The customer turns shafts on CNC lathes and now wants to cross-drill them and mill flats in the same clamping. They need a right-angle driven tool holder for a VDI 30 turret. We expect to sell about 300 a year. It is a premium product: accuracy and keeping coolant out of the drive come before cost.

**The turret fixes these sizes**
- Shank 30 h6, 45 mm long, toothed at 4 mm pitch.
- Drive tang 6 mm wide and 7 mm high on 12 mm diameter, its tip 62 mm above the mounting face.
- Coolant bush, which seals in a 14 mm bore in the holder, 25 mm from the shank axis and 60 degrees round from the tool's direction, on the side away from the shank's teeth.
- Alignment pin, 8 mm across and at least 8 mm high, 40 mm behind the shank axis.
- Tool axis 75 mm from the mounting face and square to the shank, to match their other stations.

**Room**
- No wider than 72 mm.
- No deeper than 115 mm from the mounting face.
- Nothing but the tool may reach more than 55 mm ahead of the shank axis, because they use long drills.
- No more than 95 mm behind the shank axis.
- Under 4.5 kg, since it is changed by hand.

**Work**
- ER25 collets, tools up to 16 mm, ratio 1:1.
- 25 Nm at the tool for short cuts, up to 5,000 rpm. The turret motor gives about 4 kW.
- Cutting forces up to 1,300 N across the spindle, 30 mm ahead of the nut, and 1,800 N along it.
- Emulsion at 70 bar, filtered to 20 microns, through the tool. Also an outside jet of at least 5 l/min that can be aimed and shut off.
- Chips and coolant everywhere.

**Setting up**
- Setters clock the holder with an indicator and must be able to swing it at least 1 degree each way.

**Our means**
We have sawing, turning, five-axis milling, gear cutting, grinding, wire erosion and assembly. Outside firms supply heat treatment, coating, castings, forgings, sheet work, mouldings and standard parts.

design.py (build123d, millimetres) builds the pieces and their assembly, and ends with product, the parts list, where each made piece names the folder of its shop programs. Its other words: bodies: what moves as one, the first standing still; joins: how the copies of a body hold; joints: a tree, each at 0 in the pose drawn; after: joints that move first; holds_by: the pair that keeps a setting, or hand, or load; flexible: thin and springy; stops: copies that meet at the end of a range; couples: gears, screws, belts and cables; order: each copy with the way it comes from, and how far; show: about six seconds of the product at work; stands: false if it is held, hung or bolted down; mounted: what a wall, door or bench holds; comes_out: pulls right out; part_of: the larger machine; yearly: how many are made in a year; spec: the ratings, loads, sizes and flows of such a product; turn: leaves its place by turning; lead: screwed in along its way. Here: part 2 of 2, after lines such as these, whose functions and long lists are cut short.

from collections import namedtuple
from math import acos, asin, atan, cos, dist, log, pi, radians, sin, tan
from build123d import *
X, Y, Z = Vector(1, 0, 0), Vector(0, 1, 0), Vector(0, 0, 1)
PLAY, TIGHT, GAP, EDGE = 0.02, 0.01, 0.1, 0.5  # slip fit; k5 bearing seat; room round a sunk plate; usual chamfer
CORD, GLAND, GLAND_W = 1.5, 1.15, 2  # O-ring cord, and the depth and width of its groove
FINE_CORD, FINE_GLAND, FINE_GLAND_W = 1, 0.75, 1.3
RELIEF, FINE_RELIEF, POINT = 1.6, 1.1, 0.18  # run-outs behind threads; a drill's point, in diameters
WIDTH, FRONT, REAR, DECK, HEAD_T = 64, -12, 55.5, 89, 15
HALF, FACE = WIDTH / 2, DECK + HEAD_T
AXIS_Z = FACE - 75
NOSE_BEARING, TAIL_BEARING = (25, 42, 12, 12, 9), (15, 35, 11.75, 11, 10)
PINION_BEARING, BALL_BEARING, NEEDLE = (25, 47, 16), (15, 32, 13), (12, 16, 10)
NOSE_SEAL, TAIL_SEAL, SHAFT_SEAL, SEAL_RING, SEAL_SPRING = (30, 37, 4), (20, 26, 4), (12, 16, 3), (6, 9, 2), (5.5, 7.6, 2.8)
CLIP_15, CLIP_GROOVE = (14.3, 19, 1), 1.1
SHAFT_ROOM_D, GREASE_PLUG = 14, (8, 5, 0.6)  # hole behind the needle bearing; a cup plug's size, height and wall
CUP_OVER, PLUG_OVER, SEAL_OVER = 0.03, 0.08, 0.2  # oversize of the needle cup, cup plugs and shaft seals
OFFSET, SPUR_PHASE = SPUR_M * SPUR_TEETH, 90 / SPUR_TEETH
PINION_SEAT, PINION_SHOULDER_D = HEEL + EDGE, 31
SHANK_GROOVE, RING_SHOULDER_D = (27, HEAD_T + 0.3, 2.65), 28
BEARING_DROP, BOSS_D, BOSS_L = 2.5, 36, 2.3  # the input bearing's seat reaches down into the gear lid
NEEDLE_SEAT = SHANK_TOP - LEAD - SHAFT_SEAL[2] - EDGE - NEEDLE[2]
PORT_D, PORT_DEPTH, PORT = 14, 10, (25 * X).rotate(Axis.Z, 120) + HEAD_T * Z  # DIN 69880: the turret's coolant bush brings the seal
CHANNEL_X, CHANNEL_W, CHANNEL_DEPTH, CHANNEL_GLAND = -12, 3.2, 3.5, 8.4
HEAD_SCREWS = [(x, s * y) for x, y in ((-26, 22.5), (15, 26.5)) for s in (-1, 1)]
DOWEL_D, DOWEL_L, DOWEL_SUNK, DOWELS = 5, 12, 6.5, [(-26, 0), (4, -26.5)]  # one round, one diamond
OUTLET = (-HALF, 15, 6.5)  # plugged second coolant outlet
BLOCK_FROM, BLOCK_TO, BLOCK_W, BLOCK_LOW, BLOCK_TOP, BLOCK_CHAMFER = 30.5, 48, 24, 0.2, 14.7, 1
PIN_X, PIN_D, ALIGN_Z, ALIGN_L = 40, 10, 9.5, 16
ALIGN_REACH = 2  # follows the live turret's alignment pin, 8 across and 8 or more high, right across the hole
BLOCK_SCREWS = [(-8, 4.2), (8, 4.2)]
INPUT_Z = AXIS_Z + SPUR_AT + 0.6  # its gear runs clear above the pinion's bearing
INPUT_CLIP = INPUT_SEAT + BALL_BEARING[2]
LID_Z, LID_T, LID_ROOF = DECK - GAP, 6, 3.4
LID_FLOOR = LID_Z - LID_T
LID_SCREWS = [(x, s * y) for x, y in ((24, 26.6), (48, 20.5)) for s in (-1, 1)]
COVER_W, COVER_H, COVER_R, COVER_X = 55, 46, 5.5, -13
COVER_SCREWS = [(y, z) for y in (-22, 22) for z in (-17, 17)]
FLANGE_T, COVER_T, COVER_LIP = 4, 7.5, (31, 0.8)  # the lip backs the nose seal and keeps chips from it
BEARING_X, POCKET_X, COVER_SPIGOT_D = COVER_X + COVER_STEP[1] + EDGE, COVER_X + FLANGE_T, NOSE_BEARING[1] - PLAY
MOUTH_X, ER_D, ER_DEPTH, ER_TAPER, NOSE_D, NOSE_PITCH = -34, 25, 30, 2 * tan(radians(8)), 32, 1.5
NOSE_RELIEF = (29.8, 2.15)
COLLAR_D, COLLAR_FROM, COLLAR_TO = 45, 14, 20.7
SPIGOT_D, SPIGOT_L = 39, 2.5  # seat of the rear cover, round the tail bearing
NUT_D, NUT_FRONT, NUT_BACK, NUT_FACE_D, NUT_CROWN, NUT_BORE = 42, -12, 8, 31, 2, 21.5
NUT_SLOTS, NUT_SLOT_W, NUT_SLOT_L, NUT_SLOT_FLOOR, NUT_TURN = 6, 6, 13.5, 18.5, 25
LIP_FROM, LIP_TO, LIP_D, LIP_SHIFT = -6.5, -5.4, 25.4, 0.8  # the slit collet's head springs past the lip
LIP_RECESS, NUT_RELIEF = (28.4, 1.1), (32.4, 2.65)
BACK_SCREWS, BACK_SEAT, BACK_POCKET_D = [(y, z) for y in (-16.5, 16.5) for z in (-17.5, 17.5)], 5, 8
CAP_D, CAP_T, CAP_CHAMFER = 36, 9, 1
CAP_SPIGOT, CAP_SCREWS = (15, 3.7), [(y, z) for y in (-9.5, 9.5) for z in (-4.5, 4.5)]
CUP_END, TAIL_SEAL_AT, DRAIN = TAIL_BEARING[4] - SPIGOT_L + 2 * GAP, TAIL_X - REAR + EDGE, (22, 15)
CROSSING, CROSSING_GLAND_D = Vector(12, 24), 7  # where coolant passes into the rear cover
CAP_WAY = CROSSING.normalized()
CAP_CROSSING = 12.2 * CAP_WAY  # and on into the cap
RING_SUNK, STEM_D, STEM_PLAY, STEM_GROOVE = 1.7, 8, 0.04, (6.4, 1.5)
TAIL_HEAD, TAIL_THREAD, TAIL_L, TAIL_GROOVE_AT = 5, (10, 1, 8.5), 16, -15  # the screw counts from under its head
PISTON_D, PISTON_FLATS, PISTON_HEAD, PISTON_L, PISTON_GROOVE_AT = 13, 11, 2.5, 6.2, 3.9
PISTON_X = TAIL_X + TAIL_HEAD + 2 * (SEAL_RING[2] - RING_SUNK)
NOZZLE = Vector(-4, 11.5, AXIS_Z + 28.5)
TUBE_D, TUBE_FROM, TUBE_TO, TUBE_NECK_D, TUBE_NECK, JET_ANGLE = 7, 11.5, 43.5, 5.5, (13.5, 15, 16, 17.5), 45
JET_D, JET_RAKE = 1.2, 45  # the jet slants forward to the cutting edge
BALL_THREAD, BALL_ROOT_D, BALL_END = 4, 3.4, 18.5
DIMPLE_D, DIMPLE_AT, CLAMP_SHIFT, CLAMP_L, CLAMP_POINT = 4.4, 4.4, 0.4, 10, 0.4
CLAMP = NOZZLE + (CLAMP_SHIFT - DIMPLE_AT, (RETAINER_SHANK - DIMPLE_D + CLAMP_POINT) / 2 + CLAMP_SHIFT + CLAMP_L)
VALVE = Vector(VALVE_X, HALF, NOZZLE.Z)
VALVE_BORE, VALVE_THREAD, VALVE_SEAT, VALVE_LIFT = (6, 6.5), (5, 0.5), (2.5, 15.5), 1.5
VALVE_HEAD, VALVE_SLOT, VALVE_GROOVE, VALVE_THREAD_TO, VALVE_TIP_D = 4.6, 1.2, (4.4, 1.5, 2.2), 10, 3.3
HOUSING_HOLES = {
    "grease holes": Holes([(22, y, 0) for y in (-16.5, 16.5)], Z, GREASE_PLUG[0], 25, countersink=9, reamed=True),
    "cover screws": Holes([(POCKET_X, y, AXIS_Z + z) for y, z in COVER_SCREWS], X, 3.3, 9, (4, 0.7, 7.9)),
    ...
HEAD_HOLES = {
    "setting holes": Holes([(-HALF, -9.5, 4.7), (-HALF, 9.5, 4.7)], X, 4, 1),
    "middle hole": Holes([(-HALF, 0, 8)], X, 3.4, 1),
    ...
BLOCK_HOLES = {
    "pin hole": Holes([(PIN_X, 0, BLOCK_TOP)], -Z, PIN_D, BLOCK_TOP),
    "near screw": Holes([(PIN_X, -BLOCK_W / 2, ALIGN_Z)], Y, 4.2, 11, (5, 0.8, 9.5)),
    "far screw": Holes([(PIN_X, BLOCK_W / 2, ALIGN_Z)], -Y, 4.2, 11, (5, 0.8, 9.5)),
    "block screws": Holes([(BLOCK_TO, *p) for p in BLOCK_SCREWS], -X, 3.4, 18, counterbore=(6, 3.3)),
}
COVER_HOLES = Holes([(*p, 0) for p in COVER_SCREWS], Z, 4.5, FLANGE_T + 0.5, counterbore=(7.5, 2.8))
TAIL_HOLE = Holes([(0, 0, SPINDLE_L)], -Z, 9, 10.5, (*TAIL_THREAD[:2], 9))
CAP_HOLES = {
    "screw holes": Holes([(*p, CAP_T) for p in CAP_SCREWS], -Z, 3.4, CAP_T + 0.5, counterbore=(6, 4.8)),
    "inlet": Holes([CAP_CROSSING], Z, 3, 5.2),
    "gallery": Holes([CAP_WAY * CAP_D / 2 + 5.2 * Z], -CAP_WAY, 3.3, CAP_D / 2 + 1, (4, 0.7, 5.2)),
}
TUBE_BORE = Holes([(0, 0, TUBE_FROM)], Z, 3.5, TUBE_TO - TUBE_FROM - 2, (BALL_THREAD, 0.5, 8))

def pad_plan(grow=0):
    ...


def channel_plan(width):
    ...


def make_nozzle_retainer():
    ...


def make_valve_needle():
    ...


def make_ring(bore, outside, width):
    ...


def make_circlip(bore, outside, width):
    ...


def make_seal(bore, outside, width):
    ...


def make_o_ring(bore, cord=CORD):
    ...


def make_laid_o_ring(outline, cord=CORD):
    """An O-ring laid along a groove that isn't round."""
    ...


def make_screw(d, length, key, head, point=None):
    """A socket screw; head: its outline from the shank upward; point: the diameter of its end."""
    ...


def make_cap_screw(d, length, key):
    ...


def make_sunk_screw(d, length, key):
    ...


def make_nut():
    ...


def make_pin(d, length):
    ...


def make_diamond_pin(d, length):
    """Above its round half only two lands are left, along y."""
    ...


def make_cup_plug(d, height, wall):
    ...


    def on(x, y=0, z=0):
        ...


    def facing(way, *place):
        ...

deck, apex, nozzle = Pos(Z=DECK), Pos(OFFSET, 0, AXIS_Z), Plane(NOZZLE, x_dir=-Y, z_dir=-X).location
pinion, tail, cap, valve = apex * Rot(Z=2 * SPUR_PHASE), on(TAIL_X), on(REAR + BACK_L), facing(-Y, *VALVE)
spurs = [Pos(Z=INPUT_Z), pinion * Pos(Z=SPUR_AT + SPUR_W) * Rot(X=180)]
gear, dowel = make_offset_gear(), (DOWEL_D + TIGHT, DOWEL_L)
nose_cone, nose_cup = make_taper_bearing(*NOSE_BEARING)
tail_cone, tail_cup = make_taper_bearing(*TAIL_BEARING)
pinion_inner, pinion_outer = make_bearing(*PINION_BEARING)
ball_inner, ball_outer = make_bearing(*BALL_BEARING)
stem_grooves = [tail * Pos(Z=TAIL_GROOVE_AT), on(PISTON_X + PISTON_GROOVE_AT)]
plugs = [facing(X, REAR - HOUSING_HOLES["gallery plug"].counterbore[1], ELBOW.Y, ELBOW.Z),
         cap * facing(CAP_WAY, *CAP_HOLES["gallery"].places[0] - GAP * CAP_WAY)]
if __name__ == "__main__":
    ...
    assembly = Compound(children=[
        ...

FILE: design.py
        nozzle * make_nozzle_retainer(),  # Nozzle retainer-1
        valve * make_valve_needle(),  # Valve needle-1
        on(BEARING_X) * nose_cone,  # Nose bearing inner-1
        on(BEARING_X) * nose_cup,  # Nose bearing outer-1
        tail * Rot(Y=180) * tail_cone,  # Tail bearing inner-1
        tail * Rot(Y=180) * tail_cup,  # Tail bearing outer-1
        apex * Pos(Z=PINION_SEAT) * pinion_inner,  # Angular bearing inner-1
        apex * Pos(Z=PINION_SEAT) * pinion_outer,  # Angular bearing outer-1
        deck * Pos(Z=-BEARING_DROP) * ball_inner,  # Input bearing inner-1
        deck * Pos(Z=-BEARING_DROP) * ball_outer,  # Input bearing outer-1
        deck * Pos(Z=NEEDLE_SEAT) * make_ring(NEEDLE[0] + 2 * PLAY, NEEDLE[1] + CUP_OVER, NEEDLE[2]),  # Needle bearing-1
        deck * Pos(Z=NEEDLE_SEAT + NEEDLE[2] + EDGE) * make_seal(*SHAFT_SEAL),  # Shaft seal-1
        on(COVER_X + COVER_LIP[1]) * make_seal(*NOSE_SEAL),  # Nose seal-1
        on(REAR + TAIL_SEAL_AT) * make_seal(*TAIL_SEAL),  # Tail seal-1
        *[tail * Pos(Z=TAIL_HEAD - RING_SUNK + z) * make_ring(*SEAL_RING) for z in (0, SEAL_RING[2])],  # Face ring
        on(PISTON_X + PISTON_L) * make_ring(*SEAL_SPRING),  # Wave spring-1
        Pos(Z=INPUT_Z + INPUT_CLIP) * make_circlip(*CLIP_15),  # Bearing circlip-1
        deck * Pos(Z=SHANK_GROOVE[1] + SHANK_GROOVE[2] / 2) * make_o_ring(SHANK_GROOVE[0], 2),  # Shank O-ring-1
        Pos(Z=LID_Z + GLAND / 2) * make_o_ring(BOSS_D),  # Head O-ring-1
        deck * Pos(Z=GLAND / 2) * make_laid_o_ring(channel_plan(CHANNEL_GLAND - CORD)),  # Channel O-ring-1
        Pos(Z=LID_FLOOR - FINE_GLAND / 2) * make_laid_o_ring(pad_plan(FINE_CORD / 2), FINE_CORD),  # Lid O-ring-1
        on(POCKET_X + FINE_GLAND / 2) * make_o_ring(NOSE_BEARING[1], FINE_CORD),  # Cover O-ring-1
        on(REAR - FINE_GLAND / 2) * make_o_ring(SPIGOT_D, FINE_CORD),  # Rear O-ring-1
        *[p * Pos(Z=FINE_GLAND / 2) * make_o_ring(CROSSING_GLAND_D - 2 * FINE_CORD, FINE_CORD)
          for p in (on(REAR) * Pos(CROSSING), cap * Pos(CAP_CROSSING))],  # Crossing O-ring
        *[p * Pos(Z=STEM_GROOVE[1] / 2) * make_o_ring(STEM_GROOVE[0] - 2 * GAP, FINE_CORD) for p in stem_grooves],  # Stem O-ring
        valve * Pos(Z=VALVE_GROOVE[2] + VALVE_GROOVE[1] / 2) * make_o_ring(VALVE_GROOVE[0] - 2 * GAP, FINE_CORD),  # Valve O-ring-1
        nozzle * Pos(Z=-2.6) * make_o_ring(5, 1.2),  # Nozzle O-ring-1
        *[Pos(*p, FACE - HEAD_HOLES["head screws"].counterbore[1]) * make_cap_screw(5, 20, 4) for p in HEAD_SCREWS],  # Head screw
        *[Pos(*p, LID_Z) * make_sunk_screw(3, 12, 2) for p in LID_SCREWS],  # Lid screw
        *[p * Rot(X=180) * make_sunk_screw(5, 12, 3) for p in spurs],  # Gear screw
        *[on(COVER_X + COVER_HOLES.counterbore[1], *p) * Rot(Y=180) * make_screw(4, 8, 2.5, [(4, 0), (7, 0), (7, 2.8)])
          for p in COVER_SCREWS],  # Cover screw
        *[cap * Pos(*p, CAP_T - CAP_HOLES["screw holes"].counterbore[1]) * make_cap_screw(3, 8, 2.5) for p in CAP_SCREWS],  # Cap screw
        facing(Y, *CLAMP) * make_screw(4, CLAMP_L, 2, [(4, 0)], CLAMP_POINT),  # Clamp screw-1
        *[on(REAR + BACK_SEAT, *p) * make_cap_screw(4, 10, 3) for p in BACK_SCREWS],  # Rear screw
        *[deck * facing(X, BLOCK_TO - BLOCK_HOLES["block screws"].counterbore[1], *p) * make_cap_screw(3, 20, 2.5) for p in BLOCK_SCREWS],  # Block screw
        *[deck * facing(s * Y, PIN_X, s * (PIN_D / 2 + ALIGN_L), ALIGN_Z) * make_screw(5, ALIGN_L, 2.5, [(5, 0)]) for s in (-1, 1)],  # Alignment screw
        *[deck * facing(s * Y, PIN_X, s * BLOCK_W / 2, ALIGN_Z) * Rot(Z=30) * make_nut() for s in (-1, 1)],  # Alignment nut
        Pos(*DOWELS[0], DECK - DOWEL_SUNK) * make_pin(*dowel),  # Dowel-1
        Plane((*DOWELS[1], DECK - DOWEL_SUNK), Vector(DOWELS[1]) - DOWELS[0], Z).location * make_diamond_pin(*dowel),  # Diamond pin-1
        deck * facing(-X, *OUTLET) * make_screw(5, 5, 2.5, [(5, 0)]),  # Outlet plug-1
        *[Pos(p) * make_cup_plug(*GREASE_PLUG) for p in HOUSING_HOLES["grease holes"].places],  # Grease plug
        *[p * make_screw(4, 4, 2, [(4, 0)]) for p in plugs],  # Gallery plug
    ])


def copies(name, *numbers):
    return [f"{name}-{n}" for n in numbers]


def put(way, travel, *names):
    return {"put": list(names), "from": way, "travel": travel}


def thread(male, d, pitch, start, end):
    return {"male": male, "d": d, "pitch": pitch, "from": start * Z, "to": end * Z}


def tapped(h):
    start, end = (h.along * depth + h.places[0] for depth in (h.counterbore[1] if h.counterbore else 0, h.thread[2]))
    return {**thread(False, *h.thread, 0), "from": start, "to": end}


def made(name, material, finish, *threads):
    return name, {"folder": name.lower().replace(" ", "_"), "material": material, "finish": finish, "threads": threads}


def rubber(name, compound="NBR"):
    return {"bought": name, "material": f"rubber {compound}", "finish": "black rubber"}


def bearing(name, bought):
    return {f"{name} bearing {ring}": {"bought": bought, "material": "bearing steel 100Cr6", "finish": BRIGHT} for ring in ("inner", "outer")}


def rings(name):
    return f"{name} bearing inner-1", f"{name} bearing outer-1"


def group(name, first, *steps):
    return {"group": name, "steps": [{"put": [first]}, *steps]}


CASE_STEEL, ALLOY_STEEL, BLACK, BRIGHT = "case-hardening steel 16MnCr5", "alloy steel 42CrMo4", "blackened steel", "#e2e3e5 ground steel"
STAINLESS, GREY, SIDES = "stainless steel 303", "#77787a phosphated steel", {1: -Y, 2: Y}
SHUT = -360 * VALVE_LIFT / VALVE_THREAD[1]
product = {
    "name": "VDI 30 right-angle offset driven tool holder",
    "yearly": 300,
    "part_of": "CNC lathe turret",
    "stands": False,
    "mounted": ["Head-1"],
    "pieces": dict([
        made("Housing", ALLOY_STEEL, GREY, tapped(HOUSING_HOLES["valve"]), tapped(HOUSING_HOLES["clamp screw"])),
        made("Head", CASE_STEEL, GREY),
        made("Gear lid", "steel C45", GREY),
        made("Alignment block", "steel C45", GREY, tapped(BLOCK_HOLES["near screw"]), tapped(BLOCK_HOLES["far screw"])),
        made("Input shaft", CASE_STEEL, BRIGHT),
        made("Offset gear", CASE_STEEL, BRIGHT),
        made("Pinion shaft", CASE_STEEL, BRIGHT),
        made("Bevel gear", CASE_STEEL, BRIGHT),
        *[made(name, ALLOY_STEEL, BRIGHT) for name in ("Gear washer", "Shim", "Pinion shim", "Spacer")],
        made("Spindle", CASE_STEEL, BRIGHT, thread(True, NOSE_D, NOSE_PITCH, 0, COLLAR_FROM - NOSE_RELIEF[1]), tapped(TAIL_HOLE)),
        made("Tail screw", "stainless steel 420", BRIGHT, thread(True, *TAIL_THREAD[:2], -TAIL_THREAD[2], -RELIEF)),
        made("Seal piston", STAINLESS, BRIGHT),
        made("Collet nut", CASE_STEEL, BRIGHT, thread(False, NOSE_D, NOSE_PITCH, LIP_TO + NUT_RELIEF[1], NUT_BACK)),
        made("Front cover", STAINLESS, BRIGHT),
        made("Rear cover", ALLOY_STEEL, GREY),
        made("Rear cap", ALLOY_STEEL, GREY),
        made("Nozzle tube", "brass C360", "brass", tapped(TUBE_BORE)),
        made("Nozzle ball", ALLOY_STEEL, BLACK, thread(True, BALL_THREAD, 0.5, TUBE_FROM + FINE_RELIEF, BALL_END)),
        made("Nozzle retainer", "free-cutting steel 11SMnPb30", BLACK),
        made("Valve needle", STAINLESS, BRIGHT, thread(True, *VALVE_THREAD, VALVE_HEAD + FINE_RELIEF, VALVE_THREAD_TO)),
    ]) | {
        "Collet": {"bought": "rubber-sealed collet ER25, 16 to 15, DIN 6499", "material": "spring steel", "finish": BRIGHT},
        **bearing("Nose", "tapered roller bearing 32905 P5, 25x42x12"),  # back to back with the tail's
        **bearing("Tail", "tapered roller bearing 30202 P5, 15x35x11.75"),
        **bearing("Angular", "double-row angular contact ball bearing 3005 C2, 25x47x16"),
        **bearing("Input", "double-row ball bearing 3002, 15x32x13"),
        "Needle bearing": {"bought": "needle bearing HK1210, 12x16x10", "material": "bearing steel 100Cr6",
                           "finish": BRIGHT},
        "Shaft seal": rubber("rotary shaft seal 12x16x3", "FKM"),
        "Nose seal": rubber("rotary shaft seal 30x37x4", "FKM"),
        "Tail seal": rubber("rotary shaft seal 20x26x4", "FKM"),
        "Face ring": {"bought": "lapped seal ring 6x9x2, silicon carbide with graphite for dry running", "material": "silicon carbide",
                      "finish": "dark grey", "grams": 0.2},
        "Wave spring": {"bought": "multi-turn wave spring 5.5x7.6, 3.8 free, 10 N/mm", "material": "stainless spring steel 301",
                        "flexible": True},
        "Bearing circlip": {"bought": "circlip DIN 471 15x1", "material": "spring steel", "flexible": True},
        "Shank O-ring": rubber("ORING 27x2"),
        "Head O-ring": rubber("ORING 36x1.5"),
        "Channel O-ring": rubber("O-ring 16x1.5, laid oval"),
        "Lid O-ring": rubber("O-ring 60x1, laid oval"),
        "Cover O-ring": rubber("ORING 42x1"),
        "Rear O-ring": rubber("ORING 39x1"),
        "Crossing O-ring": rubber("ORING 5x1"),
        "Stem O-ring": rubber("ORING 6.2x1", "FKM"),
        "Valve O-ring": rubber("ORING 4.2x1"),
        "Nozzle O-ring": rubber("ORING 5x1.2"),
        # The fixing screws are class 10.9 or better and go in with medium thread locker, which no join lists
        "Head screw": {"bought": "ISO4762 M5x20", "finish": BLACK},
        "Lid screw": {"bought": "ISO10642 M3x12", "finish": BLACK},
        "Gear screw": {"bought": "ISO10642 M5x12", "finish": BLACK},
        "Cover screw": {"bought": "low-head socket screw DIN 7984 M4x8", "finish": BLACK, "threads": [thread(True, 4, 0.7, 0, -8)]},
        "Cap screw": {"bought": "ISO4762 M3x8", "finish": BLACK},
        "Rear screw": {"bought": "ISO4762 M4x10", "finish": BLACK},
        "Block screw": {"bought": "ISO4762 M3x20", "finish": BLACK},
        "Alignment screw": {"bought": "ISO4026 M5x16", "finish": GREY},
        "Alignment nut": {"bought": "ISO4032 M5", "finish": GREY},
        "Clamp screw": {"bought": "cone-point set screw ISO 4027 M4x10", "finish": BLACK, "threads": [thread(True, 4, 0.7, 0, -CLAMP_L)]},
        "Dowel": {"bought": "ISO2338 5x12"},
        "Diamond pin": {"bought": "diamond locating pin 5x12, hardened", "finish": BRIGHT},
        "Outlet plug": {"bought": "ISO4026 M5x5", "finish": GREY},
        "Grease plug": {"bought": "press-in cup plug 8x5x0.6", "finish": GREY},
        "Gallery plug": {"bought": "ISO4026 M4x4", "finish": GREY},
    },
    "bodies": {
        "frame": ["Housing-1"],
        "input": ["Input shaft-1", "Offset gear-1", "Gear washer-1", "Gear screw-1", "Input bearing inner-1", "Bearing circlip-1"],
        "pinion": ["Pinion shaft-1", "Offset gear-2", "Gear washer-2", "Gear screw-2", "Angular bearing inner-1"],
        "spindle": ["Spindle-1", "Nose bearing inner-1", "Shim-1", "Bevel gear-1", "Spacer-1", "Tail bearing inner-1", "Tail screw-1",
                    "Stem O-ring-1", "Face ring-1"],
        "nut": ["Collet nut-1", "Collet-1"],
        "nozzle": ["Nozzle ball-1", "Nozzle tube-1"],
        "clamp": ["Clamp screw-1"],
        "valve": ["Valve needle-1", "Valve O-ring-1"],
        **{f"{name} {n}": [f"Alignment {name}-{n}"] for name in ("screw", "nut") for n in SIDES},
    },
    "joins": [[a, b, "press"] for b, names in {
        "Housing-1": [*copies("Grease plug", 1, 2), "Dowel-1", "Diamond pin-1"],
        "Head-1": ["Needle bearing-1", "Shaft seal-1"],
        "Front cover-1": ["Nose seal-1"],
        "Rear cover-1": ["Tail seal-1"],
        "Input shaft-1": ["Input bearing inner-1"],
        "Spindle-1": ["Nose bearing inner-1", "Tail bearing inner-1"],
        "Pinion shaft-1": ["Angular bearing inner-1"],
    }.items() for a in names] + [[a, b, "glue"] for a, b in (  # epoxy beds the face rings; anaerobic compound locks and seals the threads
        ("Face ring-1", "Tail screw-1"), ("Face ring-2", "Seal piston-1"), ("Tail screw-1", "Spindle-1"), ("Nozzle tube-1", "Nozzle ball-1"),
        ("Outlet plug-1", "Head-1"), ("Gallery plug-1", "Housing-1"), ("Gallery plug-2", "Rear cap-1"))],
    "joints": [
        {"name": "drive", "type": "hinge", "on": "frame", "moves": "input", "at": [0, 0, DECK], "axis": Z},
        {"name": "pinion", "type": "hinge", "on": "frame", "moves": "pinion", "at": [OFFSET, 0, AXIS_Z + PINION_SEAT], "axis": Z},
        {"name": "spindle", "type": "hinge", "on": "frame", "moves": "spindle", "at": [0, 0, AXIS_Z], "axis": X},
        {"name": "nut", "type": "screw", "on": "spindle", "moves": "nut", "at": [MOUTH_X, 0, AXIS_Z], "axis": -X, "pitch": NOSE_PITCH,
         "range": [0, 3240], "comes_out": True},
        {"name": "valve", "type": "screw", "on": "frame", "moves": "valve", "at": VALVE, "axis": Y, "pitch": VALVE_THREAD[1],
         "range": [SHUT, 0], "holds_by": ["Valve O-ring-1", "Housing-1"]},
        {"name": "clamp", "type": "screw", "on": "frame", "moves": "clamp", "at": CLAMP, "axis": Y, "pitch": 0.7,
         "range": [0, 360 * CLAMP_L / 0.7], "comes_out": True},  # tightened to 1.5 Nm with a 2 mm key
        {"name": "aim", "type": "ball", "on": "frame", "moves": "nozzle", "at": NOZZLE, "axis": -X, "after": {"clamp": 30},
         "range": {"tilt": [-7, 7], "lean": [-7, 7], "turn": [-180, 180]}, "holds_by": ["Nozzle retainer-1", "Nozzle ball-1"]},
        *[{"type": "screw", "at": [PIN_X, 0, DECK + ALIGN_Z], "axis": way, "pitch": 0.8, "comes_out": True, **joint}
          for n, way in SIDES.items() for joint in (
            {"name": f"align {n}", "on": "frame", "moves": f"screw {n}", "range": [-360 * ALIGN_REACH / 0.8, 360 * ALIGN_L / 0.8],
             "after": {f"lock {n}": 1000}, "holds_by": [f"Alignment nut-{n}", "Alignment block-1"]},
            {"name": f"lock {n}", "on": f"screw {n}", "moves": f"nut {n}", "range": [0, 4320]})],
    ],
    "stops": [{"joint": "nut", "at": 0, "between": ["Collet-1", "Spindle-1"]},  # the tool in the collet ends the travel
              {"joint": "valve", "at": SHUT, "between": ["Valve needle-1", "Housing-1"]}],
    "couples": [
        {"follows": "pinion", "drive": "drive", "ratio": -1, "between": ["Offset gear-2", "Offset gear-1"]},
        {"follows": "spindle", "drive": "pinion", "ratio": 1, "between": ["Bevel gear-1", "Pinion shaft-1"]},
    ],
    "order": [
        {"put": ["Housing-1"]},
        put(X, 15, "Gallery plug-1"),
        put(Z, 15, "Dowel-1", "Diamond pin-1"),
        {"put": ["Bevel gear-1"], "path": [19 * X, 90 * Z]},  # on edge, down the pinion's bore
        group("spindle", "Front cover-1", put(X, 10, "Nose seal-1"), put(-X, 90, "Spindle-1"), put(X, 90, "Cover O-ring-1"),
              put(X, 90, *rings("Nose")), put(X, 90, "Shim-1")),
        put(-X, 110, "@spindle"),
        put(-X, 25, *copies("Cover screw", 1, 2, 3, 4)),
        put(X, 50, "Spacer-1"),
        put(X, 25, *rings("Tail")),
        group("tail", "Tail screw-1", put(-X, 10, "Stem O-ring-1"), put(X, 10, "Face ring-1")),
        put(X, 25, "@tail"),
        group("back", "Rear cover-1", put(-X, 25, "Tail seal-1", "Rear O-ring-1", "Crossing O-ring-1")),
        put(X, 30, "@back"),
        put(X, 30, *copies("Rear screw", 1, 2, 3, 4)),
        put(Z, 50, "Pinion shim-1"),
        group("pinion", "Pinion shaft-1", put(Z, 40, *rings("Angular")),
              *[put(Z, 25, name) for name in ("Offset gear-2", "Gear washer-2", "Gear screw-2")]),
        put(Z, 60, "@pinion") | {"lead": -250, "at": [OFFSET, 0, AXIS_Z]},  # its spiral teeth turn it as they mesh
        group("input", "Input shaft-1", put(Z, 90, *rings("Input")), put(Z, 90, "Bearing circlip-1"),
              *[put(-Z, 30, name) for name in ("Gear lid-1", "Lid O-ring-1", "Offset gear-1", "Gear washer-1", "Gear screw-1")]),
        put(Z, 40, "@input"),  # after the offset gears and their room are greased
        put(Z, 30, *copies("Lid screw", 1, 2, 3, 4)),
        group("head", "Head-1", put(Z, 20, "Needle bearing-1"), put(-Z, 10, "Head O-ring-1", "Channel O-ring-1")),
        put(Z, 90, "@head"),
        put(Z, 30, *copies("Head screw", 1, 2, 3, 4), "Shaft seal-1"),
        put(-Z, 10, *copies("Grease plug", 1, 2)),  # after the bevels are greased
        group("piston", "Seal piston-1", put(X, 10, "Stem O-ring-2"), put(-X, 10, "Face ring-2")),
        group("cap", "Rear cap-1", put((0, CAP_WAY.X, CAP_WAY.Y), 10, "Gallery plug-2"), put(-X, 15, "Wave spring-1", "Crossing O-ring-2"),
              put(-X, 15, "@piston")),
        put(X, 20, "@cap"),
        put(X, 20, *copies("Cap screw", 1, 2, 3, 4)),
        *[put(-X, 35, f"Nozzle {name}-1") for name in ("O-ring", "ball", "retainer")],
        put(Y, 25, "Clamp screw-1"),
        put(-X, 35, "Nozzle tube-1"),
        group("valve", "Valve needle-1", put(Y, 10, "Valve O-ring-1")),
        put(Y, 25, "@valve"),
        put(X, 30, "Alignment block-1"),
        put(X, 35, *copies("Block screw", 1, 2)),
        *[put(way, 25, f"Alignment {name}-{n}") for n, way in SIDES.items() for name in ("screw", "nut")],
        put(-X, 10, "Outlet plug-1"),
        put(Z, 70, "Shank O-ring-1"),
        {"group": "chuck", "steps": [
            {"put": ["Collet nut-1"]},
            {"put": ["Collet-1"], "path": [1.07 * X, 0.6 * Y.rotate(Axis.X, NUT_TURN), 25 * X]}]},  # it is tipped in
        put(-X, 35, "@chuck"),
    ],
    "show": [
        {"move": {"nut": 1080}, "seconds": 0.8},
        {"move": {"nut": 0}, "seconds": 0.8},
        {"move": {"clamp": 30}, "seconds": 0.2},
        {"move": {"aim.tilt": 5, "aim.turn": -20}, "seconds": 0.6},
        {"move": {"clamp": 0}, "seconds": 0.2},
        {"move": {"drive": 1080}, "seconds": 3.6, "steady": True},
    ],
    "spec": {
        "size": [None, WIDTH, 166],
        "mates": [["Head-1", "VDI 30 holder"], ["Spindle-1", "ER25 chuck"], ["Collet nut-1", "ER25 nut"], ["Input shaft-1", "DIN 1809 tang"]],
        # The torque is the short-time peak, up to 1300 rpm; the turret's 4 kW leave 13 Nm at 3000 rpm and 6 Nm at 6000
        "work": [{"drive": "drive", "by": "motor", "out": "spindle", "travel": 360, "newtons": 28000, "rated": 30000}],
        "loads": [{"joint": "drive", "newton_metres": 30},
                  {"on": "Spindle-1", "newtons": 1500, "way": Y, "at": [MOUTH_X - 40, 0, AXIS_Z]},  # at the cutting edge
                  {"on": "Spindle-1", "newtons": 2000, "way": X, "at": [MOUTH_X, 0, AXIS_Z]},
                  {"in": "Rear cover-1", "bar": 80}, {"in": "Rear cap-1", "bar": 80}],
        # The needle shuts the nozzle; a solid tool in the sealed collet shuts the spindle
        "flows": [{"of": "coolant emulsion", "bar": 80, "in": PORT + (DECK - 2) * Z, **way} for way in (
            {"out": [MOUTH_X, 0, AXIS_Z], "bore": 2},
            {"out": NOZZLE - (TUBE_TO - 3) * X, "bore": JET_D, "open": {"valve": 0}, "shut": {"valve": SHUT}})],
    },
}
